Hand-over note, after a visit to a maker of trailer frames.

They can't find enough hand welders. They need a floor-standing six-axis arc welding robot arm that carries its own wire supply. With similar customers we expect to sell 400 a year.

- Reach 2 m, from the first axis to the wrist centre. Payload 6 kg, centred up to 150 mm beyond the tool face and 50 mm off its axis.
- Speed: first three axes at least 140°/s, the next two 210°/s, torch rotation 420°/s.
- Travel: first axis ±150°, forearm roll ±170°, wrist bend 200° in all, torch ±180°.
- Repeatability ±0.1 mm.
- If the controller loses position at full speed with full load, the first three axes must still be halted mechanically.
- At most 320 kg with spool, feeder and torch: that is their hoist.
- The feet stand on an existing plinth, 450 mm square, with M16 anchors on a 360 mm square. The rest may overhang.
- Torch mount: spigot 55 mm, bore 45 mm, six M4 on a 62 mm circle, one 4 mm pin.
- The torch cable is 28 mm thick. It must not hang beside the forearm, where it catches on clamps; a bow of 50 mm at the wrist is allowed. Thin wire buckles, so at most 1.5 m of cable from feeder to tool face.
- Wire spool 270 × 104 mm, 15 kg, on the robot. Its mount must carry 200 N, the feeder's 150 N.
- Welding current 350 A at 60 % duty, gas at 3 bar. Wire, feeder and torch are live and must be insulated from the arm.
- Dust, spatter and splashes: IP54.
- Works cost at most €7,500, without cabinet, welding source and torch.

We have machining centres, lathes, sheet-metal work, a paint line and an assembly hall. Within reach are foundries for iron and light metals, die casters, forges, welders, plastics and rubber moulders, gear and heat-treatment shops, and the usual catalogue suppliers.

## Design

**What two metres and six kilos ask of each joint**

1. *Geometry.* The shoulder stands 170 mm forward and 515 mm up. The lower arm is 780 mm long; the wrist centre lies 1,030 mm ahead of the elbow axis and 230 mm above it. Reach is 170 + 780 + √(1,030² + 230²) = 2,005 mm.

2. *Worst load.* The arm is stretched level. I estimate 51 kg of lower arm at 0.35 m from the shoulder, 31 kg of elbow at 0.8 m, 19.5 kg of forearm at 1.4 m, 6 kg of wrist at 1.87 m and the payload at 2.11 m. Together that is 94 kg m × 9.81 = 920 N m.

3. *Drives.* The figure in the last column is the smaller of what the motor gives and what reducer or gears bear.

| Axis | Static need, N m | Motor × ratio × efficiency | Rated, N m |
|---|---|---|---|
| J1 | none | 10 × 110 × 0.8 | 800 |
| J2 | 920 | 10 × 161 × 0.8 | 1,078 |
| J3 | 270 | 4 × 121 × 0.8 | 385 |
| J4 | 20 | 1.27 × 100 × 0.7 | 85 |
| J5 | 20 | 0.64 × 96 × 0.65 | 34 |
| J6 | 3 | 0.64 × 36 × 0.8 | 14 |

J1 has only inertia to fight: about 150 kg m² at full stretch. Its peak of 2,400 N m gives 16 rad/s², so full speed takes 0.17 s.

4. *No balancer.* A spring or gas strut behind the shoulder would unload J2, but 920 N m is already below 1,078. The brake holds 15 × 161 = 2,415 N m. The strut would add cost and a swinging part for a reserve that the brief doesn't ask for.

**Keeping the middle free for cables**

5. *J1.* A motor on the first axis is simplest, but it blocks the only place where cables twist gently. I put it 120 mm aside. A pinion of 30 teeth turns a centre gear of 90 on a hollow cycloidal reducer, and a fixed tube with a 49 mm lined bore carries the harness. The reducer's bearings allow 3,920 N m of tilt; the stretched arm gives 1,110 at rest.

6. *Feeder.* On the turret it would need more than 1.8 m of torch cable, the length of arm and forearm alone. It therefore rides behind the elbow, in line with J4, about 1.3 m of cable from the tool face. The heavy spool stays on the turret, where it costs J2 nothing.

7. *J4.* The torch cable passes straight through a large-bore strain wave reducer, which a belt drives from a motor alongside. A liner leaves 50 mm for the 28 mm cable. The wrist motors' leads lie round the J4 shaft in a hairpin, which rolls half as far as the shaft turns. Under plain beams the torch cable's slack would hang some 60 mm into the open, 0.4 m behind the wrist centre. The forearm's cast belly therefore runs forward to 0.23 m behind that centre and takes it in, at the cost of 1.4 kg and up to 100 mm of room above the clamps.

8. *Wrist.* A J6 motor on the wrist body would put a block of 60 × 60 × 100 mm beside the torch, just where the arm enters the fixture. Both 200 W motors therefore sit in the forearm. J5 has a belt and a strain wave reducer in one beam of the fork. J6 goes by two belts to the J5 axis, then through mitre gears and a 17:85 gear pair to a hollow flange. The price is that bending J5 also turns J6, which the controller must correct.

**Stiff below, light above**

9. Base, turret and lower arm are ductile iron. The arm is a closed box, about 186 × 66 mm at its waist with 8 mm walls. J2's peak of 2,690 N m would stress it to about 20 MPa, so stiffness decides. Aluminium of that section would bend more than twice as far; made as stiff by thicker walls, it would weigh almost as much as the iron and cost more.

10. Elbow, forearm and wrist are aluminium A356. The elbow and forearm castings weigh some 20 kg. In iron they would weigh 33 kg more, at about 1.1 m: another 360 N m, which takes J2 past its rating.

11. The lower arm hangs on one side of the shoulder. A fork would need a second bearing and a wider turret; the reducer's own bearings already take the tilt.

**Play at the wire**

12. The J1 mesh has 0.06 mm of backlash. At the wrist centre that is 0.06 / 90 / 36.75 × 2,005 = 0.036 mm, a third of the allowance. Hence the flanks of all four spur gears are ground. The bevel box in the wrist slides until its mesh has only about 0.01 mm of play, and shims set its height. The mitre gears' 0.03 mm becomes 0.03 / 12.5 / 5 × 100 = 0.05 mm at the wire, 100 mm off J6's axis.

**Stopping a runaway**

13. J1: a 25 mm steel pin in the turret meets a padded lug on the base at 168°. It bends at about 25³/6 × 900 MPa = 2,340 N m, or 39 kN at a 60 mm lever, and is then replaced. A rigid stop would pass the roughly 600 J into castings and gears. That energy bends the pin by 15°; the motor's peak adds some 180 J and its rotor more, but there is room for only about 16°. A wider relief or a thicker pin has to be sized.

14. J2 backward: a polyurethane bumper pushes with an estimated 30 kN at 148 mm, 4,400 N m, against 3,600 from drive peak and weight. It takes some 190 J of the stretched arm's 430; the other 240, and what motor and weight add, fall on an iron anvil beside it. Whether the anvil bears them must be calculated; if not, the bumper must grow. J3 has a hard pad on a steel block one way and a softer block the other.

**Live wire, dirt and supply**

15. Phenolic laminate under the feeder and on the tool flange, with plastic spool hub and wire guide, keeps the welding voltage off the arm. The disc on the flange repeats the flange's face below, turned by 30° to clear its own screws; with a wider screw circle there, a torch made to the brief's pattern would not fit. The 350 A run in 70 mm² cable. The gas valve sits beside the feeder.

16. O-rings and lip seals close the gear rooms. Box and forearm covers have 2 mm gaskets in 1.6 mm rebates. The elbow's two covers clamp the same sheet between flat faces, where bare metal would let splashes in.

**Making 400 a year**

- Large housings: sand castings, with 1.2° of draft and 3 mm of stock on most machined faces. Die-casting tools for so many large cored shapes would have to be paid by 400 sets a year, and the cost aim rules them out. Weldments would need jigs, stress relief and long seams.
- Plates and brackets: laser cut, with at most one bend. No tools to pay.
- Shafts, gears, liners: turned; gears hobbed, hardened and ground.
- Spool guard: thermoformed polycarbonate.
- Bought: servos with brakes and absolute encoders, reducers, bearings, belts, pulleys, mitre gears, seals, glands, feeder and torch. J1 and J2 share one motor frame, and J5 and J6 one motor and one plate, which serves the cost aim.

**Assembly and service**

1. With the turret upside down, fit the J1 reducer with its gear, the stop pin, the base and the cable tube; turn it upright.
2. Fit liner, bumpers, J1 motor, J2 reducer and motor, then the lower arm.
3. Build the elbow with both its drives on the bench; bolt it on.
4. Build the wrist into the forearm; slide the bevel box into mesh and screw it down last.
5. Tension the belts by sliding the motor plates and the idler. Join the forearm to J4.
6. Pull in the harness; close box and covers; add spool, feeder and torch.
7. Zero J1 to J5 with gauge pins and J6 with a blade.

In service the encoder batteries change through their own door, and the J4 liner comes out with the feeder in place.

**Check against the brief**

- Reach: met, 2,005 mm. Payload: met on static torque at every axis.
- Speed: met; 159, 159, 169, 280, 240 and 483°/s against 140, 210 and 420, all within the motors' top speeds.
- Travel: met; ±167°, ±190°, 235° and ±210°. J4 to J6 have no hard stops.
- Repeatability: to be tested, once the reducers' lost motion is added to the play above.
- Mechanical halt: missed at J2's forward stop and at J1's pin, which lacks room to bend; not shown at J2's anvil; at J3 to be tested. Pin and hard pad are sacrificial, and the elbow's rib needs inspection after a blow. I have no energy figure for the small forward bumper of J2. The stretched arm can bring ½ × 112 kg m² × (2.78 rad/s)² = 430 J, to which the motor's rotor, its peak torque and the arm's weight add, so this side too needs a large bumper and an iron anvil, sized for the whole blow.
- Mass: not yet shown; an estimated 300 kg against 320: 291 in pieces, the spool among them, and some 9 in cables and grease; to be weighed, and any excess taken off the iron castings.
- Plinth and anchors: met, foot 405 mm square, with 18 mm holes on a 360 mm square. Torch mount: met, at the steel flange and again below the insulating disc: spigot 55 mm, bore 45 mm, six M4 on a 62 mm circle and a 4 mm pin. The torch is bought with the face to match.
- Torch cable: length met, about 1.3 m. Its path is met with the torch pointing down: it bows only some 20 mm above the fork, and its slack lies in the belly. There the cable reaches 74 mm below the forearm's axis, and the belly's floor lies at 81; in front of that floor the belly's sides reach some 10 mm lower than the cable. The lip is fettled round. Other poses are to be tested.
- Spool of 270 × 104 mm: met, its guard is 334 mm wide at the mouth and 119 deep. Spool 200 N, feeder 150 N: to be tested.
- Current, gas, insulation: provided for; to be tested.
- IP54: missed at the elbow. Its covers have gaskets, but its cable ways and belt case are not yet sealed: the cable openings need grommets, and a seal round the turning torch cable has to be worked out. Elsewhere to be tested.
- Cost: not costed; quotes and hours must be added up against the €7,500 before release. Sand castings, iron below the elbow, shared motors and the missing balancer serve it.
- Also open: the wire conduit stands in a free bow, 0.8 m out beside the arm. The buyer must be asked whether the cell has that room; if not, the conduit has to be guided along the arm.

J2's forward stop, the wider relief or thicker pin of J1 and the rest of the elbow's seals are not in the model below. All three hold up its release; until both stops are in and J2's anvil is shown to bear its blow, no arm runs at full speed.

design.py (build123d, millimetres) builds the pieces and their assembly, and ends with product, the parts list, where each made piece names the folder of its shop programs. Its other words: bodies: what moves as one, the first standing still; joins: how the copies of a body hold; joints: a tree, each at 0 in the pose drawn; couples: gears, screws, belts and cables; cables: drawn only; order: each copy with the way it comes from, and how far; show: about six seconds of the product at work; stands: false if it is held, hung or bolted down; mounted: what a wall, door or bench holds; yearly: how many are made in a year; spec: the ratings, loads, sizes and flows of such a product; drives: what moves each axis; tools: tool points with their payload; tolerances: datums, sizes and fits that matter, by piece. Part 1 of 5:

FILE: design.py
"""Six-axis arc welding robot, 2 m reach, 6 kg payload, with spool holder, wire feeder and torch."""
import functools
import math
from collections import namedtuple

from build123d import *


# ---------------------------------------------------------------- axes (the arm points to -x)
SHOULDER_OFFSET = 170
SHOULDER_HEIGHT = 515
ARM_LENGTH = 780
ELBOW_OFFSET = 230
FOREARM_LENGTH = 1030
J2 = (-SHOULDER_OFFSET, SHOULDER_HEIGHT)
J4 = (0, ELBOW_OFFSET)  # y and z of the J4 line, from J3
GROUND = Pos(0, 0, 0)  # origin of base and turret
SHOULDER = Pos(-SHOULDER_OFFSET, 0, SHOULDER_HEIGHT)  # origin of the lower arm
ELBOW = SHOULDER * Pos(0, 0, ARM_LENGTH)  # origin of the elbow housing
WRIST = ELBOW * Pos(-FOREARM_LENGTH, 0, ELBOW_OFFSET)  # origin of forearm and wrist

STOCK = 3  # on cast faces that are machined
DRAFT = 1.2  # degrees, on patterns and cores
LEAN = math.tan(math.radians(DRAFT))
LEAD = 0.5  # lead-in chamfer of bores and shaft ends
PLAY = 0.04  # comes off pilots and shafts that slide into a bore
PILOT_PLAY = 0.02  # comes off the pilots of reducers and motors: h7 in H7
SEAL_LEAD = 20  # degrees: the cone over which a lip seal goes on its shaft, DIN 3760
ZERO_PIN = 6  # an axis is at zero when a gauge pin enters the reamed holes of both its links
NIP = 0.2  # gap that lets screws clamp a piece, or that keeps a second shoulder off it
TIGHT = 0.02  # interference of pressed bearing rings
LINER_TIGHT = 0.1  # and of pressed acetal liners
RUBBER_THICK, SQUEEZED = 2, 1.6  # O-rings and gaskets, free and fitted; they are drawn free
O_RING_GROOVE = 2.8
PLATE_THICK = 4
PITCH = {3: 0.5, 4: 0.7, 5: 0.8, 6: 1, 8: 1.25, 10: 1.5, 12: 1.75, 16: 2}
CLEAR = {3: 3.4, 4: 4.5, 5: 5.5, 6: 6.6, 8: 9, 10: 11, 12: 13.5}
HEAD = {3: (5.5, 2.5), 4: (7, 3), 5: (8.5, 4), 6: (10, 5), 8: (13, 6), 10: (16, 8), 12: (18, 10)}  # ISO 4762: head, key

# ---------------------------------------------------------------- features
# A feature lies along "x", "y" or "z". Its centre is given in the other two coordinates; it is cut from mouth to floor.
Holes = namedtuple("Holes", "axis spots d mouth floor kind", defaults=["drill"])  # kind: drill, tap, fine (pitch 1), ream, sink
Seat = namedtuple("Seat", "axis centre d mouth floor cored fit", defaults=[0, False])  # cored: the hole that is there before
Flat = namedtuple("Flat", "axis box mouth floor corner", defaults=[0])  # without a corner radius it is open all round
Turned = namedtuple("Turned", "outside inside noses", defaults=[[], {}])  # steps of (diameter, from z, to z); noses: z and diameter at which a seal's cone begins
Teeth = namedtuple("Teeth", "module count z0 z1 backlash shift", defaults=[0, 0])  # backlash: mm off each tooth; shift: in modules
UP = (Align.CENTER, Align.CENTER, Align.MIN)
CUT = Mode.SUBTRACT
O = (0, 0)


def spot(axis, at, centre=O):
    u, v = centre
    return Vector({"x": (at, u, v), "y": (u, at, v), "z": (u, v, at)}[axis])


def level(axis, at):
    return Plane(spot(axis, at), spot(axis, 0, (1, 0)), spot(axis, -1 if axis == "y" else 1))


def place(axis, at, way=1, centre=O, turn=0):
    """Stands a piece with its z along the axis (or against it), and its x turned by so many degrees."""
    return Location(Plane(spot(axis, at, centre), spot(axis, 0, polar(1, turn)), spot(axis, way)))


def polar(r, angle, centre=O):
    return (centre[0] + r * math.cos(math.radians(angle)), centre[1] + r * math.sin(math.radians(angle)))


def ring(pcd, count, start=0, centre=O):
    return [polar(pcd / 2, start + 360 * k / count, centre) for k in range(count)]


def grid(us, vs, centre=O):
    return [(centre[0] + u, centre[1] + v) for u in us for v in vs]


def rounded(*corners):
    """A polygon through (u, v, corner radius)."""
    with BuildSketch() as outline:
        Polygon(*[c[:2] for c in corners], align=None)
        for u, v, radius in corners:
            if radius:
                fillet(outline.vertices().sort_by_distance((u, v, 0))[0], radius)
    return outline.face()


def pad(u0, u1, v0, v1, radius=0):
    return rounded((u0, v0, radius), (u1, v0, radius), (u1, v1, radius), (u0, v1, radius))


def hull(r1, r2, distance):
    """Two circles, at the origin and at x = distance, with their tangents."""
    lean = math.degrees(math.acos((r1 - r2) / distance))
    far = (distance, 0)
    with BuildSketch() as outline:
        with BuildLine():
            Line(polar(r1, -lean), polar(r2, -lean, far))
            ThreePointArc(polar(r2, -lean, far), polar(r2, 0, far), polar(r2, lean, far))
            Line(polar(r2, lean, far), polar(r1, lean))
            ThreePointArc(polar(r1, lean), (-r1, 0), polar(r1, -lean))
        make_face()
    return outline.face()


def prism(axis, outline, a, b, mode=Mode.ADD):
    return extrude(level(axis, a) * outline, amount=abs(b - a), dir=spot(axis, 1 if b > a else -1), mode=mode)


def drawn(axis, outline, a, b, mode=Mode.ADD, true_at=None, angle=DRAFT):
    """A prism with draft: it narrows from a to b, and has the outline's size at a, or at true_at."""
    way = spot(axis, 1 if b > a else -1)
    with BuildPart(mode=Mode.PRIVATE) as body:
        prism(axis, outline, a, b)
        draft(body.faces().sort_by(Axis((0, 0, 0), way))[1:-1], Plane(spot(axis, a if true_at is None else true_at), z_dir=way), angle)
    return body.part if mode == Mode.PRIVATE else add(body.part, mode=mode)


def ridged(axis, outline, a, ridge, b, mode=Mode.ADD):
    """A prism from a to b, with draft both ways from the parting at ridge."""
    with BuildPart(mode=Mode.PRIVATE) as body:
        for end in (a, b):
            drawn(axis, outline, ridge, end)
    return body.part if mode == Mode.PRIVATE else add(body.part, mode=mode)


def boss(axis, d, a, b, centre=O, mode=Mode.ADD, angle=DRAFT):
    """A round boss or cored hole with draft: it narrows from a to b, where its diameter is d."""
    with Locations(place(axis, a, 1 if b > a else -1, centre)):
        return Cone(d / 2 + abs(b - a) * math.tan(math.radians(angle)), d / 2, abs(b - a), align=UP, mode=mode)


def rods(axis, spots, d, a, b, mode=Mode.ADD):
    with Locations(*[place(axis, min(a, b), 1, s) for s in spots]):
        return Cylinder(d / 2, abs(b - a), align=UP, mode=mode)


def rod(axis, d, a, b, centre=O, mode=Mode.ADD):
    return rods(axis, [centre], d, a, b, mode)


def block(x0, x1, y0, y1, z0, z1, mode=Mode.ADD):
    with Locations(((x0 + x1) / 2, (y0 + y1) / 2, (z0 + z1) / 2)):
        return Box(abs(x1 - x0), abs(y1 - y0), abs(z1 - z0), mode=mode)


def cutters(f):
    """What a feature takes away, with the stock over it."""
    out = 1 if f.mouth > f.floor else -1
    if isinstance(f, Holes):
        return rods(f.axis, f.spots, f.d, f.mouth + out * 0.1, f.floor, Mode.PRIVATE).solids()
    if isinstance(f, Flat):
        return prism(f.axis, pad(*f.box, f.corner), f.mouth + out, f.floor, Mode.PRIVATE).solids()
    r, depth = f.d / 2, abs(f.mouth - f.floor)
    mouth = [(r, depth - LEAD), (r + 2 * LEAD, depth + LEAD), (r + 2 * LEAD, depth + 1)] if f.fit else [(r, depth + 1)]
    seat = revolve(Plane.XZ * rounded(*[(u, v, 0) for u, v in [(0, 0), (r, 0), *mouth, (0, depth + 1)]]), Axis.Z, mode=Mode.PRIVATE)
    return (place(f.axis, f.floor, out, f.centre) * seat).solids()


def machine(features):
    """Cuts faces and seats, then holes, into the part that is being built."""
    for kinds in (Flat, Seat, Holes):
        if tools := [tool for f in features if isinstance(f, kinds) for tool in cutters(f)]:
            add(tools, mode=CUT)


def faced(axis, centre, d, at, out, cored=0):
    """A round face at that level, which looks the way out."""
    return Seat(axis, centre, d, at + out * STOCK, at, cored)


def round_pilot(axis, centre, pilot, at, out, cored):
    """The recess at a bore's mouth for an O-ring that sits on the pilot."""
    return Seat(axis, centre, pilot + 2 * O_RING_GROOVE, at, at - out * SQUEEZED, cored)


def under_face(axis, centre, bore, at, out, cored=0):
    """The recess whose rim holds an O-ring of that bore under a flat face."""
    return Seat(axis, centre, bore + 2 * RUBBER_THICK, at, at - out * SQUEEZED, cored)


def contour(steps, side, noses=()):
    """(radius, z) along turned steps, with a chamfer on each outer corner. side: 1 outside, -1 in a bore."""
    points = []
    for k, (d, z0, z1) in enumerate(steps):
        for z, way, j in ((z0, 1, k - 1), (z1, -1, k + 1)):
            rise = side * (d - steps[j][0]) / 2 if 0 <= j < len(steps) else math.inf
            drop = (d - noses[z]) / 2 if z in noses else min(LEAD, rise / 2)
            run = drop / math.tan(math.radians(SEAL_LEAD)) if z in noses else drop
            points += [(d / 2 - side * drop, z), (d / 2, z + way * run)][::way] if rise > 0 else [(d / 2, z)]
    return points


def turn(sizes):
    inner = contour(sizes.inside, -1) if sizes.inside else [(0, sizes.outside[0][1]), (0, sizes.outside[-1][2])]
    revolve(Plane.XZ * rounded(*[(r, z, 0) for r, z in contour(sizes.outside, 1, sizes.noses) + inner[::-1]]), Axis.Z)


def blank(teeth):
    """The turned step on which those teeth are cut."""
    return (teeth.module * (teeth.count + 2 + 2 * teeth.shift), teeth.z0, teeth.z1)


def hob(teeth):
    """Cuts involute tooth gaps, 20 degrees; a tooth stands on +x."""
    m, n = teeth.module, teeth.count
    pitch, base = m * n / 2, m * n / 2 * math.cos(math.radians(20))
    root, tip = pitch + (teeth.shift - 1.25) * m, blank(teeth)[0] / 2 + 0.2
    thick = m * (math.pi / 2 + 2 * teeth.shift * math.tan(math.radians(20))) - teeth.backlash
    roll = lambda r: math.degrees(math.tan(a := math.acos(min(base / r, 1))) - a)
    half = lambda r: math.degrees(thick / 2 / pitch) + roll(pitch) - roll(r)
    low = max(root, base)
    with BuildSketch() as gap:
        with BuildLine():
            flanks = [[polar(r, way * (180 / n - half(r))) for r in (low + (tip - low) * (k / 6) ** 1.5 for k in range(7))] for way in (1, -1)]
            feet = [polar(root, way * (180 / n - half(low))) for way in (1, -1)] if low > root else []
            Spline(*flanks[0])
            Spline(*flanks[1])
            Line(flanks[0][-1], flanks[1][-1])
            Polyline(flanks[0][0], *feet, flanks[1][0])
        make_face()
    gaps = [Pos(0, 0, teeth.z0) * Rot(0, 0, (k + 0.5) * 360 / n) * gap.face() for k in range(n)]
    extrude(gaps, amount=teeth.z1 - teeth.z0, dir=(0, 0, 1), mode=CUT)


# ---------------------------------------------------------------- servo motors, bought; flanges as sold in these frame sizes
Servo = namedtuple("Servo", "frame corner flange pilot pilot_h pcd screw length cap cap_h shaft shaft_l key")
SERVO_130 = Servo(130, 165, 14, 110, 5, 145, 8, 183, 84, 25, 22, 45, 6)
SERVO_110 = Servo(110, 148, 12, 95, 5, 130, 8, 166, 88, 19, 19, 45, 6)
SERVO_400W = Servo(60, 81, 6, 50, 3, 70, 5, 140, 0, 0, 14, 30, 5)
SERVO_200W = SERVO_400W._replace(length=100)
SHAFT_COLLAR = 11  # a large motor's shoulder, from its flange
KEY_PROUD = {5: 2, 6: 2.5}  # DIN 6885 keys stand so far out of the shaft; the hub's keyway is 0.3 deeper

# ---------------------------------------------------------------- cycloidal reducers, bought
# z = 0 is the flange's seat, the output looks up.
Cycloid = namedtuple("Cycloid", "flange thick pcd count screw body below above carrier out out_pcd out_count bore ratio")
J1_GEAR = Cycloid(250, 24, 233, 16, 10, 200, 23, 42, 176, 50, 142, 12, 74, 36.75)
J2_GEAR = Cycloid(244, 25, 226, 12, 12, 190, 16, 40, 168, 58, 130, 12, 37, 161)
J3_GEAR = Cycloid(190, 20, 175, 16, 8, 160, 18, 26, 130, 44, 100, 8, 33, 121)
J1_SEAT_Z = 122
J2_SEAT_Y = 60
J3_SEAT_Y = 32
CARRIER_THREAD = 24  # depth of the carriers' M12 threads
J1_FACE_RING, J2_FACE_RING, J3_FACE_RING = 115, 95, 60  # bores of the O-rings under the carriers, inside their screws

# ---------------------------------------------------------------- split cable glands, bought
GLAND = (37, 28, 6)  # half length, half width and thickness of the flange
GLAND_BODY = (40, 24)
GLAND_HOLE = 44
GLAND_SPOTS = grid((-30, 30), (0,))
BUNDLE = 25

# ---------------------------------------------------------------- base
FOOT = 405
FOOT_THICK = 26
FOOT_RELIEF = (70, 4)  # half width and height of the gaps between the four feet
ANCHORS = grid((-180, 180), (-180, 180))  # M16 anchors on a 360 square
DRUM_R = 201
DRUM_TOP = 160
DRUM_WALL = 10
DECK = (52, 68)  # the diaphragm that carries J1
THROAT = (218, 140, 142)  # rear face, half width, top
J1_OUT_Z = J1_SEAT_Z - J1_GEAR.out
J1_CARRIER_SPOTS = ring(J1_GEAR.out_pcd, J1_GEAR.out_count, 15)
J1_TUBE_D = 60
J1_TUBE_SPOTS = ring(74, 4, 45)
J1_LUG_HALF = 29
STOP_PAD = 4
J1_ZERO = (-214, 0)  # the gauge pin goes up through the lug into the turret
J1_GREASE = (0, 50.5)  # grease comes in under the carrier, inside its O-ring, and leaves above the centre gear
J1_NIPPLE, J1_NIPPLE_Y = (0, 42), (202, 178)  # x and z; outside and inside of its boss in the drum
BASE_EARTH = (0, -51)
BOX_SPOTS = grid((-129, 129), (54, 116))
BASE_DRAINS = [polar(145, a) for a in (65, 160, -160, -65)]  # the shop clamps through these
BASE_JIG = [Holes("z", BASE_DRAINS, 8.5, DECK[1], DECK[0] - 2), Holes("y", [J1_NIPPLE], 10, J1_NIPPLE_Y[0], J1_NIPPLE_Y[1] - 1, "fine")]
BASE_CUTS = [
    Flat("z", (-205, 205, -205, 205), -STOCK, 0),  # feet
    faced("z", O, 174, DECK[0], -1, 50),  # under the screw heads
    round_pilot("z", O, J1_TUBE_D, DECK[0], -1, 50),
    Holes("z", J1_TUBE_SPOTS, 5, DECK[0], DECK[0] + 10, "tap"),
    faced("z", O, 204, J1_OUT_Z + 4, 1, 160),
    Seat("z", O, J1_GEAR.carrier, J1_OUT_Z + 4, J1_OUT_Z, 50, True),  # pilot of the J1 carrier
    under_face("z", O, J1_FACE_RING, J1_OUT_Z, 1, 50),
    Seat("z", O, J1_TUBE_D, DECK[0] + SQUEEZED, J1_OUT_Z + 1, 54, True),  # cable tube
    Holes("z", J1_CARRIER_SPOTS, CLEAR[12], DECK[0], J1_OUT_Z + 1),
    Holes("z", ANCHORS, 18, 0, FOOT_THICK + 1),
    Holes("z", grid((-138,), (-176, 176)), 10, 0, FOOT_THICK + 1, "tap"),  # for jacking screws; the robot is lifted by the eye on its lower arm
    Holes("z", [(176, 138), (-176, -138)], 12, 0, 15, "ream"),  # for dowels in the floor plate
    Holes("z", [J1_GREASE], 10, DECK[0], J1_OUT_Z + STOCK + 1, "fine"),
    Holes("z", [BASE_EARTH], 5, DECK[0], DECK[0] + 8, "tap"),
    Holes("z", [J1_ZERO], ZERO_PIN, DRUM_TOP, 144, "ream"),
    Flat("x", (-THROAT[1] - 4, THROAT[1] + 4, 0, THROAT[2] + 4), THROAT[0] + 2 * STOCK, THROAT[0]),
    Holes("x", BOX_SPOTS, 6, THROAT[0], THROAT[0] - 14, "tap"),
]


@functools.cache
def base_outside():
    with BuildPart() as base:
        revolve(Plane.XZ * rounded((0, 10, 0), (DRUM_R + 16, 10, 0), (DRUM_R + 16, FOOT_THICK, 0), (DRUM_R, FOOT_THICK, 14),
                                   (DRUM_R - LEAN * (DRUM_TOP - FOOT_THICK), DRUM_TOP, 0), (0, DRUM_TOP, 0)), Axis.Z)
        square = Plane.XY.offset(FOOT_RELIEF[1]) * pad(-FOOT / 2, FOOT / 2, -FOOT / 2, FOOT / 2, 8)
        extrude(square, amount=DRUM_TOP, taper=DRAFT, mode=Mode.INTERSECT)
        extrude(square, amount=FOOT_THICK - FOOT_RELIEF[1], taper=DRAFT)
        throat = Plane.XY.offset(FOOT_RELIEF[1]) * pad(100, THROAT[0] + 2 * STOCK - 0.5, -THROAT[1] - 3, THROAT[1] + 3)
        extrude(throat, amount=THROAT[2] - FOOT_RELIEF[1], taper=DRAFT)
        foot = pad(FOOT_RELIEF[0], FOOT / 2, FOOT_RELIEF[0], FOOT / 2, 8)
        for quarter in range(4):
            extrude(Pos(0, 0, FOOT_RELIEF[1]) * Rot(0, 0, 90 * quarter) * foot, amount=-FOOT_RELIEF[1] - STOCK, taper=3)
    return base.part


@functools.cache
def base_casting():
    inside = DRUM_R - DRUM_WALL - 1
    with BuildPart() as under:  # room under the deck, with four ribs
        revolve(Plane.XZ * rounded((0, -10, 0), (inside, -10, 0), (inside, DECK[0] + 2, 10), (88, DECK[0] + 2, 0), (84, DECK[0] - STOCK, 0), (0, DECK[0] - STOCK, 0)), Axis.Z)
        rib = extrude(Plane.XZ * rounded((92, DECK[0] + 5, 0), (inside + 5, DECK[0] + 5, 0), (inside + 5, 8, 0), (150, 8, 0)), amount=5, both=True, mode=Mode.PRIVATE)
        with PolarLocations(0, 4, 45):
            add(rib, mode=CUT)
    with BuildPart() as base:
        add(base_outside())
        add(under.part, mode=CUT)
        rod("y", 26, J1_NIPPLE_Y[1], inside + 2, J1_NIPPLE)
        top = J1_OUT_Z + 4 + STOCK
        revolve(Plane.XZ * rounded((0, J1_OUT_Z + STOCK, 0), (85, J1_OUT_Z + STOCK, 0), (85, top, 0), (98, top, 0), (101, DECK[1], 4), (inside, DECK[1], 10),
                                   (inside - 2, DRUM_TOP + 1, 0), (0, DRUM_TOP + 1, 0)), Axis.Z, mode=CUT)
        rod("z", 54, 0, top, mode=CUT)
        prism("x", pad(-118, 118, 30, THROAT[2] - 12, 16), 128, THROAT[0] + 10, CUT)  # cable way to the rear box
        prism("y", rounded((-194, 144, 0), (-226, 152, 2), (-226, DRUM_TOP, 0), (-194, DRUM_TOP, 0)), -J1_LUG_HALF, J1_LUG_HALF)  # stop lug of J1
    return base.part


def make_base():
    with BuildPart() as base:
        add(base_casting())
        machine(BASE_JIG + BASE_CUTS)
    return base.part


# ---------------------------------------------------------------- connector box
BOX_FRONT, BOX_REAR = THROAT[0] + PLATE_THICK, 336  # the gland plate lies between base and box
BOX_HALF = 165
BOX_STEP = (295, 13, 29)  # where the underside steps up, and its two levels
BOX_WALL = 8
BOX_INLET, BOX_HATCH = (-116, 116, 38, 128, 16), (-144, 144, 45, 126, 8)  # front and rear openings
INLET_REBATE, HATCH_REBATE = (-137, 137, 32, 134, 10), (-149, 149, 40, 131, 13)  # for the gaskets
PLATE_SPOTS = grid((-150, -50, 50, 150), (35.5, 135.5)) + grid((-154, 154), (85.5,))
BOX_SIDE = BOX_HALF - 3  # the flat on its far wall
WELD_TERMINAL, GAS_INLET, BOX_EARTH = (296, 100), (296, 60), (262, 100)  # x and z on that wall
BOX_CUTS = [
    Flat("x", (-170, 170, 8, 160), BOX_FRONT - STOCK, BOX_FRONT),
    Flat("x", INLET_REBATE[:4], BOX_FRONT, BOX_FRONT + SQUEEZED, INLET_REBATE[4]),
    Flat("x", (-112, 112, THROAT[2] + 3, 160), BOX_FRONT, BOX_FRONT + 3),  # the stop pin of J1 passes here
    Flat("x", (-170, 170, 24, 146), BOX_REAR + STOCK, BOX_REAR),
    Flat("x", HATCH_REBATE[:4], BOX_REAR, BOX_REAR - SQUEEZED, HATCH_REBATE[4]),
    Holes("x", BOX_SPOTS, CLEAR[6], BOX_FRONT, BOX_FRONT + BOX_WALL + 1),
    Holes("x", PLATE_SPOTS, 4, BOX_REAR, BOX_REAR - 8, "tap"),
    Flat("y", (250, 320, 44, 122), BOX_HALF + 1, BOX_SIDE, 7),
    *[Holes("y", [s], d, BOX_SIDE, BOX_HALF - BOX_WALL - 1, kind) for s, d, kind in ((WELD_TERMINAL, 22.5, "drill"), (GAS_INLET, 14.5, "drill"), (BOX_EARTH, 5, "tap"))],
]


@functools.cache
def box_outside():
    front = BOX_FRONT - STOCK
    with BuildPart() as box:
        extrude(level("x", front) * pad(-BOX_HALF - 1, BOX_HALF + 1, BOX_STEP[2] - 2, THROAT[2] + 2, 9), amount=BOX_REAR + STOCK - front, taper=DRAFT)
        extrude(level("x", front) * pad(-BOX_HALF - 1, BOX_HALF + 1, BOX_STEP[1] - 1, 60, 9), amount=BOX_STEP[0] - front, taper=DRAFT)
        extrude(level("x", front) * pad(-110, 110, 120, 154, 7), amount=BOX_STEP[0] - front, taper=DRAFT)  # pad of the rating plate
    return box.part


@functools.cache
def box_casting():
    with BuildPart() as box:
        add(box_outside())
        prism("x", pad(-BOX_HALF + BOX_WALL, BOX_HALF - BOX_WALL, BOX_STEP[2] + 7, THROAT[2] - 7, 8), BOX_FRONT + BOX_WALL, BOX_REAR - 12, CUT)
        prism("x", pad(-BOX_HALF + BOX_WALL, BOX_HALF - BOX_WALL, BOX_STEP[1] + 8, 60, 8), BOX_FRONT + BOX_WALL, BOX_STEP[0] - BOX_WALL, CUT)
        prism("x", pad(-102, 102, 100, 145, 5), BOX_FRONT + BOX_WALL, BOX_STEP[0] - BOX_WALL, CUT)
        prism("x", pad(*BOX_INLET), BOX_FRONT - 10, BOX_FRONT + 20, CUT)
        prism("x", pad(*BOX_HATCH), BOX_REAR - 20, BOX_REAR + 10, CUT)
    return box.part


def make_connector_box():
    with BuildPart() as box:
        add(box_casting())
        machine(BOX_CUTS)
    return box.part


# ---------------------------------------------------------------- turret
TURRET_R = 236
TURRET_FLANGE = (163, 186)
TURRET_FLOOR = 175
BOWL_WALL = 10
BOWL_RIM = 297
# The bowl leans toward the shoulder as it rises: z, how far its centre has moved to -x and to +y, radius.
BOWL = [(180, 0, 233), (200, 2, 226), (230, 4, 220), (265, 7, 218), (300, 14, 219), (345, 31, 221), (390, 50, 222), (445, 67, 222), (505, 75, 222), (565, 62, 222)]
SCOOP = [(-218, 570), (-212, 546), (-200, 516), (-173, 479), (-133, 447), (-93, 406), (-53, 371), (-14, 344), (24, 320), (63, 303), (105, BOWL_RIM)]  # the rim, across the diagonal
CHEEK = (20, 96)  # its far face stands 6 off the lower arm
CHEEK_REAR = -62
CHEEK_WINDOWS = [(-180, -120, 180, 260, 20), (-175, -95, 300, 372, 24)]  # for its core and for cables
RING_R = 131
ZERO_LUG = (76, CHEEK[1], 697)  # its two faces and its top
J2_ZERO = polar(158, 83)  # from J2
J2_MOTOR_Y = 28
J2_WALL_Y = 42
J1_MODULE, J1_PINION_TEETH, J1_WHEEL_TEETH = 2, 30, 90
J1_MOTOR_ANGLE = 45
J1_MOTOR = polar(J1_MODULE * (J1_PINION_TEETH + J1_WHEEL_TEETH) / 2, J1_MOTOR_ANGLE)
J1_MOTOR_Z = 195
J1_ROOM_Z = 171  # ceiling of the gear room
J1_BEARING = (70, 90, 10)  # upper bearing of the centre gear; its outer ring floats
J1_SEAL, J1_SEAL_Z = (J1_TUBE_D, 80, 8), 190
J1_CASE_SPOTS = [s for s in ring(J1_GEAR.pcd, J1_GEAR.count, 11.25) if math.dist(s, J1_MOTOR) > 40]
J1_MOTOR_SPOTS = ring(SERVO_130.pcd, 4, J1_MOTOR_ANGLE + 45, J1_MOTOR)
J2_CASE_SPOTS = ring(J2_GEAR.pcd, J2_GEAR.count, 15, J2)
J2_MOTOR_SPOTS = ring(SERVO_130.pcd, 4, 45, J2)
J1_PLUG, J1_PLUG_Z = polar(78, -130), 184  # grease outlet
# The stop pin meets the base's padded lug at 168 degrees, and bends: 2340 N m at 60 mm is 39 kN, which halts the outstretched arm
# from full speed (600 J) in 15 degrees. A bent pin is drawn out by its thread and replaced
J1_STOP, STOP_PIN_D, STOP_SOCKET = (211, 0), 25, (212, 255)
STOP_BOSS_TOP = 265
# A bumper meets the lower arm at 137 degrees forward, and a large one at 86 back: x and z of each seat, and the way it faces
# The rear one acts 148 from J2. Squeezed by 11.6 it pushes with 30 kN, 4400 N m, against the 3600 of the drive's peak and the laden arm, and has taken 190 J.
# There, at 90.5 degrees, the arm lands on an iron anvil beside it, 3 short of the J1 motor.
BUMPER_SEAT, BUMPER_Y = ((-170, 320), 129), 128
REAR_SEAT, REAR_BUMPER_Y = ((-10, 367.5), 96), 146
BUMPER, REAR_BUMPER = (30, 15, 8, 12), (50, 40, 10, 16)  # diameter, height, thread and length of the stud
BUMPER_PLACE, REAR_BUMPER_PLACE = (Location(Plane(spot("y", y, s), (0, 1, 0), spot("y", 0, polar(1, heading)))) for (s, heading), y in ((BUMPER_SEAT, BUMPER_Y), (REAR_SEAT, REAR_BUMPER_Y)))
ANVIL, ANVIL_Y = (21, 35, 399.5), (156, 171)  # x from and to, and its top
LEAD_POST, LEAD_POST_TOP = (20, -72), 262  # carries the clamp of the J1 and J2 motors' leads
RIM_BEVEL = (7, 24)  # width and depth, inside the rear of the bowl
J2_PLUG = polar(82, 90, J2)
SPOOL_PAD_Y = -220
SPOOL_SPOTS = grid((-50, 50), (-30, 30), (-8, 242))
TURRET_DRAINS = [polar(172, a) for a in (-55, -125, 115, -24)]  # the shop clamps through these
TURRET_CLIPS = [(60, 276), (60, 326)]  # y and z of the screws that hold the harness
TURRET_JIG = [
    Holes("x", TURRET_CLIPS, 6, CHEEK_REAR, CHEEK_REAR - 12, "tap"),
    Holes("z", TURRET_DRAINS, 8.5, TURRET_FLANGE[0], TURRET_FLOOR + 1),
    Holes("z", [J1_PLUG], 10, TURRET_FLANGE[1], J1_ROOM_Z - 1, "fine"),
    Holes("z", [J1_STOP], STOP_PIN_D, *STOP_SOCKET, "ream"),
    Holes("z", [(182, -28)], 8, STOP_BOSS_TOP, STOP_BOSS_TOP - 14, "tap"),  # spare, for the user's own lines
    Holes("z", [LEAD_POST], 6, LEAD_POST_TOP, LEAD_POST_TOP - 12, "tap"),
    Holes("y", J2_MOTOR_SPOTS, 8, J2_WALL_Y, J2_MOTOR_Y - STOCK - 1, "tap"),
]
TURRET_CUTS = [
    faced("z", O, 266, J1_SEAT_Z, -1, 190),
    Seat("z", O, J1_GEAR.body, J1_SEAT_Z, J1_SEAT_Z + J1_GEAR.below + 2, 190, True),
    faced("z", O, 100, J1_ROOM_Z, -1, 60),
    Seat("z", O, J1_BEARING[1], J1_ROOM_Z, J1_ROOM_Z + J1_BEARING[2] + LEAD, 60, True),
    Seat("z", O, J1_SEAL[1], J1_ROOM_Z + J1_BEARING[2] + LEAD, J1_SEAL_Z, 60, True),
    Holes("z", [J1_ZERO], ZERO_PIN, TURRET_FLANGE[0], TURRET_FLOOR + 1, "ream"),
    Holes("z", J1_CASE_SPOTS, 10, J1_SEAT_Z, J1_SEAT_Z + 22, "tap"),
    faced("z", J1_MOTOR, 170, J1_MOTOR_Z, 1, 90),
    round_pilot("z", J1_MOTOR, SERVO_130.pilot, J1_MOTOR_Z, 1, 90),
    Seat("z", J1_MOTOR, SERVO_130.pilot, J1_MOTOR_Z - SQUEEZED, J1_MOTOR_Z - 6, 90, True),
    Seat("z", J1_PLUG, 18, TURRET_FLANGE[1], J1_PLUG_Z),
    Holes("z", J1_MOTOR_SPOTS, 8, J1_MOTOR_Z, J1_MOTOR_Z - 14, "tap"),
    faced("y", J2, J2_GEAR.flange + 2, J2_SEAT_Y, 1, 180),
    Seat("y", J2, J2_GEAR.body, J2_SEAT_Y, J2_WALL_Y + 1, 180, True),
    Holes("y", J2_CASE_SPOTS[:5] + J2_CASE_SPOTS[7:], 12, J2_SEAT_Y, CHEEK[0] - 1, "tap"),
    Holes("y", J2_CASE_SPOTS[5:7], 12, J2_SEAT_Y, CHEEK[0] + 4, "tap"),  # blind, behind the bowl's wall
    faced("y", J2, 188, J2_MOTOR_Y, -1, 100),
    round_pilot("y", J2, SERVO_130.pilot, J2_MOTOR_Y, -1, 100),
    Seat("y", J2, SERVO_130.pilot, J2_MOTOR_Y + SQUEEZED, J2_WALL_Y + 1, 100, True),
    Holes("y", [J2_PLUG], 10, J2_MOTOR_Y, J2_WALL_Y + 1, "fine"),
    Holes("y", [(J2[0] + J2_ZERO[0], J2[1] + J2_ZERO[1])], ZERO_PIN, ZERO_LUG[0], ZERO_LUG[1] + 1, "ream"),
    Flat("y", (-88, 84, 190, 293), SPOOL_PAD_Y - 10, SPOOL_PAD_Y),
    Holes("y", SPOOL_SPOTS, 10, SPOOL_PAD_Y, SPOOL_PAD_Y + 16, "tap"),
]


def bowl(wall):
    rings = [Wire.make_circle(r - wall, Plane((-lean, lean, z + (wall > 0) * (z > 500)), (1, 0, 0))) for z, lean, r in BOWL]
    return Solid.make_loft([Pos(0, 0, -5 * (k == 0 and wall > 0)) * w for k, w in enumerate(rings)])


@functools.cache
def turret_casting():
    seat, heading = BUMPER_SEAT
    rear_x, rear_z = REAR_SEAT[0]
    with BuildPart() as keep:  # what the scoop leaves of the bowl
        with BuildSketch(Plane(O + (0,), (1, -1, 0), (-1, -1, 0))):
            with BuildLine():
                Spline(*SCOOP, tangents=[(0.2, -1), (1, 0)])
                Polyline(SCOOP[-1], (400, BOWL_RIM), (400, 100), (-400, 100), (-400, SCOOP[0][1]), SCOOP[0])
            make_face()
        extrude(amount=400, both=True)
        block(-400, 400, CHEEK[1], 400, BOWL_RIM, 700, CUT)
        block(-400, 400, CHEEK[0] + 1, 400, SHOULDER_HEIGHT - 20, 700, CUT)
        prism("z", pad(-400, CHEEK_REAR, *CHEEK, 12), 100, SHOULDER_HEIGHT - 20)
    with BuildPart() as room:  # inside the bowl and inside the cheek
        add(bowl(BOWL_WALL))
        prism("z", pad(-400, CHEEK_REAR, *CHEEK, 12), 100, SHOULDER_HEIGHT, CUT)
        with BuildPart():
            add(bowl(BOWL_WALL + 1))
            block(-400, CHEEK_REAR - 11, CHEEK[0] + 11, CHEEK[1] - 11, TURRET_FLOOR, SHOULDER_HEIGHT - 60, Mode.INTERSECT)
        block(-400, 400, -400, 400, 100, TURRET_FLOOR, CUT)
        for window in CHEEK_WINDOWS:
            prism("y", pad(*window), 0, 120)
    with BuildPart() as turret:
        add(bowl(0))
        add(keep.part, mode=Mode.INTERSECT)
        revolve(Plane.XZ * rounded((0, TURRET_FLANGE[0], 0), (TURRET_R, TURRET_FLANGE[0], 2), (TURRET_R, TURRET_FLANGE[1], 3), (0, TURRET_FLANGE[1], 0)), Axis.Z)
        drawn("y", pad(-84, 68, 192, 291, 12), -190, SPOOL_PAD_Y - STOCK, true_at=SPOOL_PAD_Y - STOCK, angle=8)  # pad of the spool bracket
        drawn("y", rounded((-150, 320, 0), (-182, 312, 10), (-226, 244, 16), (-202, 224, 8), (-130, 224, 0)), 104, 150)  # rib under the forward bumper
        add(room.part, mode=CUT)
        with BuildPart(mode=CUT):  # bevel of the rim
            (_, lean, r), (wide, deep) = BOWL[4], RIM_BEVEL
            with Locations((-lean, lean, BOWL_RIM + 1)):
                Cone(r - BOWL_WALL - wide, r - BOWL_WALL + wide, 2 * deep, align=(Align.CENTER, Align.CENTER, Align.MAX))
            block(90, 400, -400, 400, STOP_BOSS_TOP, 400, Mode.INTERSECT)
        prism("y", Pos(*seat) * Rot(0, 0, heading) * pad(0, 40, -40, 90), CHEEK[1], 170, CUT)  # the rim keeps below that bumper's seat
        prism("y", rounded((*polar(21, heading - 90, seat), 2), (*polar(21, heading + 90, seat), 2), (-204, 272, 0), (-170, 262, 8), (-140, 300, 8)), CHEEK[1] - 5, BUMPER_Y + 18)
        # the rear bumper's seat and the anvil stand on two webs, from the floor and the bowl's wall
        drawn("x", rounded((124, TURRET_FLOOR - 2, 0), (226, TURRET_FLOOR - 2, 0), (219, 245, 0), (225, BOWL_RIM - 6, 0), (REAR_BUMPER_Y + 22, rear_z - 8, 0), (124, rear_z - 8, 0)), rear_x + 7, rear_x - 7)
        drawn("y", rounded((rear_x, TURRET_FLOOR - 2, 0), (ANVIL[1], TURRET_FLOOR - 2, 0), (ANVIL[1], ANVIL[2] + 0.4, 2), (ANVIL[0], ANVIL[2] - 0.4, 2), (ANVIL[0], rear_z - 6, 3), (rear_x, rear_z - 6, 0)), *ANVIL_Y)
        head = revolve(Plane.XZ * rounded((0, 0, 0), (REAR_BUMPER[0] / 2 + 1, 0, 1), (REAR_BUMPER[0] / 2 + 1, -10, 3), (6, -34, 0), (0, -34, 0)), Axis.Z, mode=Mode.PRIVATE)
        with Locations(REAR_BUMPER_PLACE):
            add(head)
        boss("z", 20, TURRET_FLOOR, LEAD_POST_TOP, LEAD_POST, angle=2)
        # boss of the J1 stop pin; under its socket the pin has room to bend
        prism("z", pad(190, TURRET_R - 3, -36, 36, 12), TURRET_FLOOR - 2, STOP_BOSS_TOP)
        prism("z", pad(172, 202, -54, 6, 6), STOP_BOSS_TOP - 24, STOP_BOSS_TOP)
        prism("z", Pos(*J1_STOP) * pad(-15, 15, -27, 27, 12), 100, STOP_SOCKET[0], CUT)
        rods("y", SPOOL_SPOTS, 24, SPOOL_PAD_Y, SPOOL_PAD_Y + 24)
        # shoulder ring
        axis = Axis((J2[0], 0, J2[1]), (0, 1, 0))
        revolve(Pos(J2[0], 0, J2[1]) * rounded((0, CHEEK[0], 0), (RING_R - LEAN * (CHEEK[1] - CHEEK[0]), CHEEK[0], 6), (RING_R, CHEEK[1], 0), (0, CHEEK[1], 0)), axis)
        prism("y", rounded((J2[0] - 42, 630, 0), (J2[0] + 42, 630, 0), (J2[0] + 36, ZERO_LUG[2], 6), (J2[0] - 36, ZERO_LUG[2], 6)), *ZERO_LUG[:2])  # lug for zeroing J2
        boss("y", J2_GEAR.flange + 3, CHEEK[1] + 1, J2_SEAT_Y + STOCK, J2, CUT)
        boss("y", J2_GEAR.body - 2 * STOCK, J2_SEAT_Y + STOCK + 1, J2_WALL_Y, J2, CUT)
        boss("y", SERVO_130.pilot - 2 * STOCK, J2_WALL_Y + 1, CHEEK[0], J2, CUT)
        boss("y", 192, CHEEK[0] - 1, J2_MOTOR_Y - STOCK, J2, CUT, 40)  # dish round the motor
        boss("y", 22, CHEEK[0] - 1, J2_MOTOR_Y - STOCK, polar(95, 90, J2), CUT, 40)
        # skirt, gear room and motor seat of J1
        revolve(Plane.XZ * rounded((0, J1_SEAT_Z - STOCK, 0), (127.4, J1_SEAT_Z - STOCK, 0), (128, 149, 4), (113, 153, 4), (113, 186, 6), (0, 186, 0)), Axis.Z)
        boss("z", 2 * 54, TURRET_FLOOR, J1_SEAT_Z + 4, J1_MOTOR)
        boss("z", 167, TURRET_FLOOR - 2, J1_MOTOR_Z + STOCK, J1_MOTOR)
        boss("z", J1_BEARING[1] + 16, TURRET_FLOOR, J1_MOTOR_Z)
        room_r = J1_GEAR.body / 2 - STOCK
        revolve(Plane.XZ * rounded((0, 100, 0), (room_r + 1, 100, 0), (room_r - 0.5, J1_ROOM_Z, 2), (49, J1_ROOM_Z, 0), (46, J1_ROOM_Z - STOCK, 0), (0, J1_ROOM_Z - STOCK, 0)), Axis.Z, mode=CUT)
        rod("z", 90, J1_SEAT_Z + 14, 210, J1_MOTOR, CUT)
        rod("z", 68, 100, 210, mode=CUT)
    return turret.part


def make_turret():
    with BuildPart() as turret:
        add(turret_casting())
        machine(TURRET_JIG + TURRET_CUTS)
        for at, (_, _, size, stud) in ((BUMPER_PLACE, BUMPER), (REAR_BUMPER_PLACE, REAR_BUMPER)):
            with Locations(at):
                Cylinder(size / 2, 2 * (stud + 2), mode=CUT)
    return turret.part


# ---------------------------------------------------------------- lower arm (origin on J2)
ARM_ROWS = [(0, 130, 102, 166), (70, 128, 102, 170), (150, 117, 102, 174), (245, 104, 102, 176), (345, 96, 101, 172),
            (445, 93, 96, 163), (545, 93, 81, 147), (640, 96, 65, 128), (710, 99, 62, 122), (ARM_LENGTH, 100, 62, 122)]  # z, half width, near face, far face
ARM_EDGE = (10, 32)  # radii of the near and the far edges
ARM_WALL = 8
STRIKER = ((119, 130), (114, 208), 172)  # x and z of both ends of the pad that meets the rear bumper and its anvil, and its far face
ARM_PARTING = ARM_ROWS[-1][2] + ARM_EDGE[0]
J3 = (0, ARM_LENGTH)
J2_OUT_Y = J2_SEAT_Y + J2_GEAR.out
J3_OUT_Y = J3_SEAT_Y + J3_GEAR.out
J2_WEB, J3_WEB = 20, 18
J2_CARRIER_SPOTS = ring(J2_GEAR.out_pcd, J2_GEAR.out_count, 15)
J3_CARRIER_SPOTS = ring(J3_GEAR.out_pcd, J3_GEAR.out_count, 22.5, J3)
ARM_GLANDS = [((0, 205), 179), ((0, 600), 145)]  # centre and face of the pads where the harness goes in and out
# The J3 stop is a steel block, sunk in a pocket that takes the blow, with a buffer glued on its rear face
STOP_BLOCK_SPOT, STOP_BLOCK_Y = (24, ARM_LENGTH - 112), 63
STOP_BLOCK = (38, 24, 25, 6)  # length, width, height, and how deep it is sunk
STOP_BLOCK_CORNER = 3.5
STOP_BLOCK_HOLES = grid((-9.5, 9.5), (0,))
STOP_BLOCK_SPOTS = [(STOP_BLOCK_SPOT[0] + u, STOP_BLOCK_SPOT[1] + v) for u, v in STOP_BLOCK_HOLES]
BUFFER_THICK, BUFFER_GAP = 25, 3  # it stands clear of the arm, and has room to bulge
ZERO_PAD_Y = 100.5
J3_ZERO = (-34, 106)  # from J3
EYE_Y, EYE_Z = 79, ARM_LENGTH + 120  # M16 for the lifting eye, over the robot's centre of gravity
ARM_EARTH = (0, -18)
ARM_CLIPS = [((22, 300), 179), ((22, 480), 165)]  # screw and face of the pads for the welding cable
ARM_JIG = [Holes("y", ring(212, 3, 30), 8.5, J2_OUT_Y, J2_OUT_Y + J2_WEB), Holes("y", ring(154, 3, -30, J3), 8.5, ARM_ROWS[-1][2], J3_OUT_Y + J3_WEB)]  # the shop clamps through these
ARM_CUTS = [
    Seat("y", O, J2_GEAR.carrier, ARM_ROWS[0][2], J2_OUT_Y, 0, True),
    Seat("y", J3, J3_GEAR.carrier, ARM_ROWS[-1][2], J3_OUT_Y, 0, True),
    under_face("y", O, J2_FACE_RING, J2_OUT_Y, -1),
    under_face("y", J3, J3_FACE_RING, J3_OUT_Y, -1),
    Flat("y", (-2, 60, ARM_LENGTH - 131, ARM_LENGTH - 94), STOP_BLOCK_Y - STOCK, STOP_BLOCK_Y, 7),  # seat of the J3 stop
    Flat("y", [c + s * size / 2 for c, size in zip(STOP_BLOCK_SPOT, STOP_BLOCK) for s in (-1, 1)], STOP_BLOCK_Y, STOP_BLOCK_Y + STOP_BLOCK[3], STOP_BLOCK_CORNER),
    Holes("y", STOP_BLOCK_SPOTS, 8, STOP_BLOCK_Y + STOP_BLOCK[3], STOP_BLOCK_Y + STOP_BLOCK[3] + 16, "tap"),
    Holes("y", [J2_ZERO], ZERO_PIN, ZERO_PAD_Y, ZERO_PAD_Y + 12, "ream"),
    Holes("y", [(J3_ZERO[0], ARM_LENGTH + J3_ZERO[1])], ZERO_PIN, ARM_ROWS[-1][2], EYE_Y + 18, "ream"),
    Holes("z", [(0, EYE_Y)], 16, EYE_Z, EYE_Z - 28, "tap"),
    Holes("y", [ARM_EARTH], 5, J2_OUT_Y + J2_WEB, J2_OUT_Y + J2_WEB - 8, "tap"),
    *[f for (x, z), y in ARM_CLIPS for f in (Flat("y", (x - 14, x + 14, z - 14, z + 14), y + STOCK, y), Holes("y", [(x, z)], 6, y, y - 10, "tap"))],
    *[f for (x, z), y in ARM_GLANDS for f in (Flat("y", (x - 42, x + 42, z - 32, z + 32), y + STOCK, y), Holes("y", [(x + u, z + v) for u, v in GLAND_SPOTS], 4, y, y - 8, "tap"))],
    faced("y", O, 162, J2_OUT_Y + J2_WEB, 1),
    faced("y", J3, 130, J3_OUT_Y + J3_WEB, 1),
    Holes("y", J2_CARRIER_SPOTS, CLEAR[12], J2_OUT_Y + J2_WEB, J2_OUT_Y - 1),
    Holes("y", J3_CARRIER_SPOTS, CLEAR[12], J3_OUT_Y + J3_WEB, J3_OUT_Y - 1),
    Holes("y", [O], 10, J2_OUT_Y + J2_WEB, J2_OUT_Y, "fine"),  # grease outlets
    Holes("y", [J3], 10, J3_OUT_Y + J3_WEB, J3_OUT_Y, "fine"),
]


def arm_section(z, half, near, far, wall=0, left=True):
    a, b = (max(r - wall, 5) for r in ARM_EDGE)
    w = half - wall
    v = w - LEAN * (far - near - 2 * wall)  # the sides have draft from their near edge
    return Pos(0, 0, z) * rounded((-w * left, near + wall, a * left), (w, near + wall, a), (v, far - wall, b), (-v * left, far - wall, b * left))


@functools.cache
def arm_outside():
    with BuildPart() as arm:
        loft([arm_section(*row) for row in ARM_ROWS])
        revolve(arm_section(*ARM_ROWS[0], left=False), Axis((0, 0, 0), (0, 1, 0)), 180)
        revolve(arm_section(*ARM_ROWS[-1], left=False), Axis((0, 0, ARM_LENGTH), (0, -1, 0)), 180)
        for centre, y in ARM_GLANDS:
            drawn("y", Pos(*centre) * pad(-40, 40, -30, 30, 29), y - 20, y + STOCK, true_at=y + STOCK)
        low, high, far = STRIKER
        drawn("y", rounded((80, low[1], 0), (*low, 3), (*high, 3), (80, high[1] + 10, 0)), ARM_ROWS[0][2] + ARM_EDGE[0], far)
        drawn("y", pad(1, 57, ARM_LENGTH - 128, ARM_LENGTH - 97, 4), 72, STOP_BLOCK_Y - STOCK)
        drawn("y", pad(-38, 48, 120, 184, 4), 106, ZERO_PAD_Y)  # pad for zeroing J2
        ridged("y", rounded((-48, ARM_LENGTH + 84, 0), (24, ARM_LENGTH + 84, 0), (20, EYE_Z, 2), (-42, EYE_Z, 6)), ARM_ROWS[-1][2], ARM_PARTING, EYE_Y + 17)  # boss of the eye and of J3's zero
        for centre, y in ARM_CLIPS:
            boss("y", 24, y - 18, y + STOCK, centre)
        # hubs: a recess for the carrier, a pocket for the screw heads
        for centre, gear, row, out, web, pocket in ((O, J2_GEAR, ARM_ROWS[0], J2_OUT_Y, J2_WEB, 116), (J3, J3_GEAR, ARM_ROWS[-1], J3_OUT_Y, J3_WEB, 86)):
            land = gear.out_pcd / 2 + 12
            boss("y", gear.carrier - 2 * STOCK, row[2] - 2, out - STOCK, centre, CUT)
            revolve(Pos(centre[0], 0, centre[1]) * rounded((0, out + web + STOCK, 0), (land, out + web + STOCK, 0), (land + 3, out + web - 2, 0), (pocket - 2, out + web - 2, 3),
                                                            (pocket, 190, 0), (0, 190, 0)), Axis((centre[0], 0, centre[1]), (0, 1, 0)), mode=CUT)
        revolve(rounded((95, 90, 0), (118, 90, 0), (117, J2_OUT_Y + 2, 4), (96, J2_OUT_Y + 2, 4)), Axis.Y, mode=CUT)
    return arm.part


@functools.cache
def arm_room():
    """The hollow between the hubs and the two gland holes, which go on as the prints of its core"""
    top = STRIKER[1][1]
    with BuildPart() as room:
        loft([arm_section(*row, ARM_WALL) for row in ARM_ROWS[1:-1]])
        rod("y", 2 * 128, 0, 200, mode=CUT)
        rod("y", 2 * 97, 0, 200, J3, CUT)
        block(-2, 60, 0, 94, ARM_LENGTH - 132, ARM_LENGTH, CUT)
        boss("y", 24, 90, ZERO_PAD_Y + 19, J2_ZERO, CUT)
        prism("y", rounded((100, 0, 0), (140, 0, 0), (140, top + 30, 0), (102, top + 30, 0), (96, top, 10)), 0, 200, CUT)  # the wall is thicker behind the striker
        for centre, y in ARM_CLIPS:
            boss("y", 24, y, y - 18, centre, CUT)
        for centre, y in ARM_GLANDS:
            boss("y", GLAND_HOLE - 1, y - 32, y + 30, centre)
    return room.part

@functools.cache
def arm_casting():
    with BuildPart() as arm:
        add(arm_outside())
        add(arm_room(), mode=CUT)
    return arm.part


def make_lower_arm():
    with BuildPart() as arm:
        add(arm_casting())
        machine(ARM_JIG + ARM_CUTS)
    return arm.part


# ---------------------------------------------------------------- strain wave reducers, bought
# z = 0 is the flange's seat, the output looks up; the flange lies below the seat.
Wave = namedtuple("Wave", "flange thick pcd count screw body below above output out out_pcd out_count bore ratio")
J4_GEAR = Wave(147, 11, 135, 12, 5, 122, 21, 21, 90, 25, 77, 12, 55, 50)  # the large-bore type of hollow welding wrists
J5_GEAR = Wave(90, 6, 80, 12, 4, 70, 12, 24, 56, 28, 42, 8, 0, 80)

# ---------------------------------------------------------------- toothed belts, HTD 5M
BELT_PITCH = 5
BELT_LAND = 0.57  # from the pitch line to the pulley's top
Belt = namedtuple("Belt", "driven driver teeth width")
J4_BELT = Belt(56, 28, 90, 15)
J5_BELT = Belt(24, 20, 164, 9)
J6_FRONT_BELT = Belt(48, 18, 130, 9)
J6_REAR_BELT = Belt(48, 18, 115, 9)


def pitch_radius(teeth):
    return teeth * BELT_PITCH / (2 * math.pi)


def span(belt):
    """The distance between the pulleys at which the belt is taut."""
    r1, r2, c = pitch_radius(belt.driven), pitch_radius(belt.driver), 200
    for _ in range(8):
        a = math.asin((r1 - r2) / c)
        c = (belt.teeth * BELT_PITCH - r1 * (math.pi + 2 * a) - r2 * (math.pi - 2 * a)) / (2 * math.cos(a))
    return c


# ---------------------------------------------------------------- elbow housing (origin on J3)
CUP_R = 100
CUP_WALL = 6
CUP_RIM_Y = -100
CUP_FLAT = 88
J3_MOTOR_Y = -20
J3_MOTOR_TURN = 192
HOUSING_R = 80
HOUSING_X = (-227, -26)
LOBE_X = -68
LOBE_FLOOR_X = -60
LOBE_R = (85, 57)
J4_MOTOR = (-span(J4_BELT), ELBOW_OFFSET)
J4_SEAT_X = -78
J4_BEARING = (100, 125, 13)
# The strut from cup to housing: z, x from and to, y from and to.
STRUT = [(-68, -64, 0, -90, -14), (-20, -106, 0, -95, 8), (40, -150, -22, -93, 26), (95, -189, -56, -81, 44), (125, -209, -78, -72, 55), (152, -221, -70, -66, 60), (196, -223, -64, -62, 62)]
STRUT_WALL = 7
CABLE_BOX = (-223, -108, 132, 286)
CABLE_BOX_Y = 156
CABLE_BOX_SPOTS = grid((-216.5, -114.5), (170, 248)) + grid((-165.5,), (138.5, 279.5))
FEEDER_PAD_X = 104
FEEDER_PAD_SPOTS = grid((-82, -34), (48, 74))
J3_CASE_SPOTS = ring(J3_GEAR.pcd, J3_GEAR.count, 11.25)
J3_MOTOR_SPOTS = ring(SERVO_110.pcd, 4, J3_MOTOR_TURN + 45)
J3_PLUG = polar(68, J3_MOTOR_TURN + 180)
J3_STOP = 151  # where the elbow meets the buffer, before its belt case can reach the arm
# At -92 degrees a polyurethane block under the cable box meets the lower arm, 160 from J3. Stretched out with full load, the forearm has 25 kg m2 about J3
# and brings 110 J at full speed: the block takes them in some 10 mm, at 23 kN. The motor's rotor and torque add to that; whether it bears the whole blow is to be tested.
ELBOW_BUFFER = (-190, -176, -141, 26, 28)  # x of its front at the root and at the face, x of its rear, height, width
ELBOW_BUFFER_PLACE = Pos(0, 92, 128) * Rot(DRAFT, 0, 0)  # on a pad, whose face has the draft
ELBOW_BUFFER_SPOTS, ELBOW_BUFFER_GRIP = grid((-155,), (-7, 7)), 4  # its screws
STEP_Y = -24  # round the cup the parting steps down to here
J3_RIB_Y = (0, 57)
J4_ZERO = polar(71, 49)  # y and z from J4
J4_LEADS_X, J4_RIB_X = -104, (-119, -115)  # the J4 motor's leads lie in a groove behind a rib, clear of the wrist's
ELBOW_CLIP_PLACE = Pos(CABLE_BOX[1], CABLE_BOX_Y, 232) * Rot(0, 0, DRAFT) * place("x", 0, 1, (-6.5, 0), 270)  # the screw that holds the welding cable
ELBOW_SLANTED = [([ELBOW_CLIP_PLACE], 6, 12), ([ELBOW_BUFFER_PLACE * place("z", 0, -1, s) for s in ELBOW_BUFFER_SPOTS], 4, 9)]  # threads square to drafted faces: places, size, depth
J4_CASE_SPOTS = ring(J4_GEAR.pcd, J4_GEAR.count, 15, J4)
J4_PLATE_SPOTS = grid((0,), (-39, 39), J4_MOTOR)
BELT_COVER_SPOTS = [polar(79.5, a, J4) for a in (0, 55, 105, -105, -55)] + [polar(52, a, J4_MOTOR) for a in (100, 180, -100)]
ELBOW_JIG = [
    Holes("y", J3_MOTOR_SPOTS, 8, 8, J3_MOTOR_Y - STOCK - 1, "tap"),
    Holes("y", J3_CASE_SPOTS[1::4], 6.75, J3_SEAT_Y + STOCK, J3_MOTOR_Y - 1),  # the shop clamps through these
]
ELBOW_CUTS = [
    faced("y", O, 196, J3_SEAT_Y, 1, 150),
    Seat("y", O, J3_GEAR.body, J3_SEAT_Y, J3_SEAT_Y - J3_GEAR.below - 1.5, 150, True),
    Holes("y", J3_CASE_SPOTS, 8, J3_SEAT_Y, J3_SEAT_Y - 18, "tap"),
    Holes("y", [J3_ZERO], ZERO_PIN, J3_RIB_Y[1], J3_RIB_Y[1] - 12, "ream"),
    Flat("y", (CABLE_BOX[0] - 3, CABLE_BOX[1] + 3, CABLE_BOX[2] - 3, CABLE_BOX[3] + 3), CABLE_BOX_Y + STOCK, CABLE_BOX_Y - SQUEEZED),  # a gasket lies under the cover
    Holes("y", CABLE_BOX_SPOTS, 4, CABLE_BOX_Y - SQUEEZED, CABLE_BOX_Y - 9, "tap"),
    faced("y", O, 158, J3_MOTOR_Y, -1, 85),
    round_pilot("y", O, SERVO_110.pilot, J3_MOTOR_Y, -1, 85),
    Seat("y", O, SERVO_110.pilot, J3_MOTOR_Y + SQUEEZED, J3_MOTOR_Y + 14, 85, True),
    Holes("y", [J3_PLUG], 10, J3_MOTOR_Y, 9, "fine"),
    Flat("x", (J4_MOTOR[0] - 60, 88, ELBOW_OFFSET - 88, ELBOW_OFFSET + 88), HOUSING_X[1] + STOCK, HOUSING_X[1] - SQUEEZED),  # and one under the belt cover
    faced("x", J4, J4_GEAR.flange + 0.6, J4_SEAT_X, 1, 112),
    Seat("x", J4, J4_GEAR.body, J4_SEAT_X, J4_SEAT_X - 18, 112, True),
    Holes("x", J4_CASE_SPOTS, 5, J4_SEAT_X, J4_SEAT_X - 11, "tap"),
    faced("x", J4_MOTOR, 94, LOBE_FLOOR_X, 1, 50),
    Flat("x", (J4_MOTOR[0] + 10, J4_MOTOR[0] + 48, ELBOW_OFFSET - 41, ELBOW_OFFSET + 41), LOBE_FLOOR_X + STOCK, LOBE_FLOOR_X, 9),  # for the plate's wing
    Holes("x", J4_PLATE_SPOTS, 5, LOBE_FLOOR_X, LOBE_X - 2.5, "tap"),
    Holes("x", BELT_COVER_SPOTS, 4, HOUSING_X[1] - SQUEEZED, HOUSING_X[1] - 9, "tap"),
    Flat("x", (-103, -17, 30, 92), FEEDER_PAD_X + STOCK, FEEDER_PAD_X),
    Holes("x", FEEDER_PAD_SPOTS, 6, FEEDER_PAD_X, FEEDER_PAD_X - 13, "tap"),
    faced("x", J4, 2 * HOUSING_R + 4, HOUSING_X[0], -1, 110),
    Seat("x", J4, J4_BEARING[1], HOUSING_X[0], HOUSING_X[0] + J4_BEARING[2] + LEAD, 110, True),  # the ring floats lengthwise: the reducer locates the shaft
    Seat("x", J4, J4_GEAR.body + 1, HOUSING_X[0] + J4_BEARING[2] + LEAD, -204, 110),  # the cutter passes here to the reducer's pilot
    Holes("x", [(J4_ZERO[0], ELBOW_OFFSET + J4_ZERO[1])], ZERO_PIN, HOUSING_X[0], HOUSING_X[0] + 10, "ream"),
]


def strut(wall, rows=STRUT):
    def section(z, x0, x1, y0, y1):
        x0, x1, y0, y1, r = x0 + 1.2 * wall, x1 - 1.2 * wall, y0 + wall, y1 - wall, 26 - wall
        ridge = min(0, y1 - r - 10)  # the sides have draft from the parting
        near, far = LEAN * (ridge - y0), LEAN * (y1 - ridge)
        return (Pos(0, 0, z) * rounded((x0 + near, y0, r), (x1 - near, y0, r), (x1, ridge, 0), (x1 - far, y1, r), (x0 + far, y1, r), (x0, ridge, 0))).outer_wire()

    return Solid.make_loft([section(*row) for row in rows])


def lobe(r1, r2):
    """The belt case: round the reducer, and out to the motor."""
    with BuildSketch() as outline:
        Circle(r1)
        add(Rot(0, 0, 180) * hull(r2 - LEAN * J4_MOTOR[0], r2, -J4_MOTOR[0]))
        fillet(outline.vertices().filter_by(lambda v: -r1 < v.X < -1), 40)
    return Pos(*J4) * outline.face()


def cable_box(inset):
    x0, x1, z0, z1 = CABLE_BOX
    return pad(x0 + inset, x1 - inset, z0 + inset, z1 - inset, 36 - inset)


def cup_outline(wall):
    with BuildSketch() as outline:
        Circle(CUP_R - wall)
        add(pad(-120, 120, CUP_FLAT - wall, 120), mode=CUT)
        if not wall:
            add(pad(20, FEEDER_PAD_X + STOCK / 2, 34, CUP_FLAT, 5))
    return outline.face()
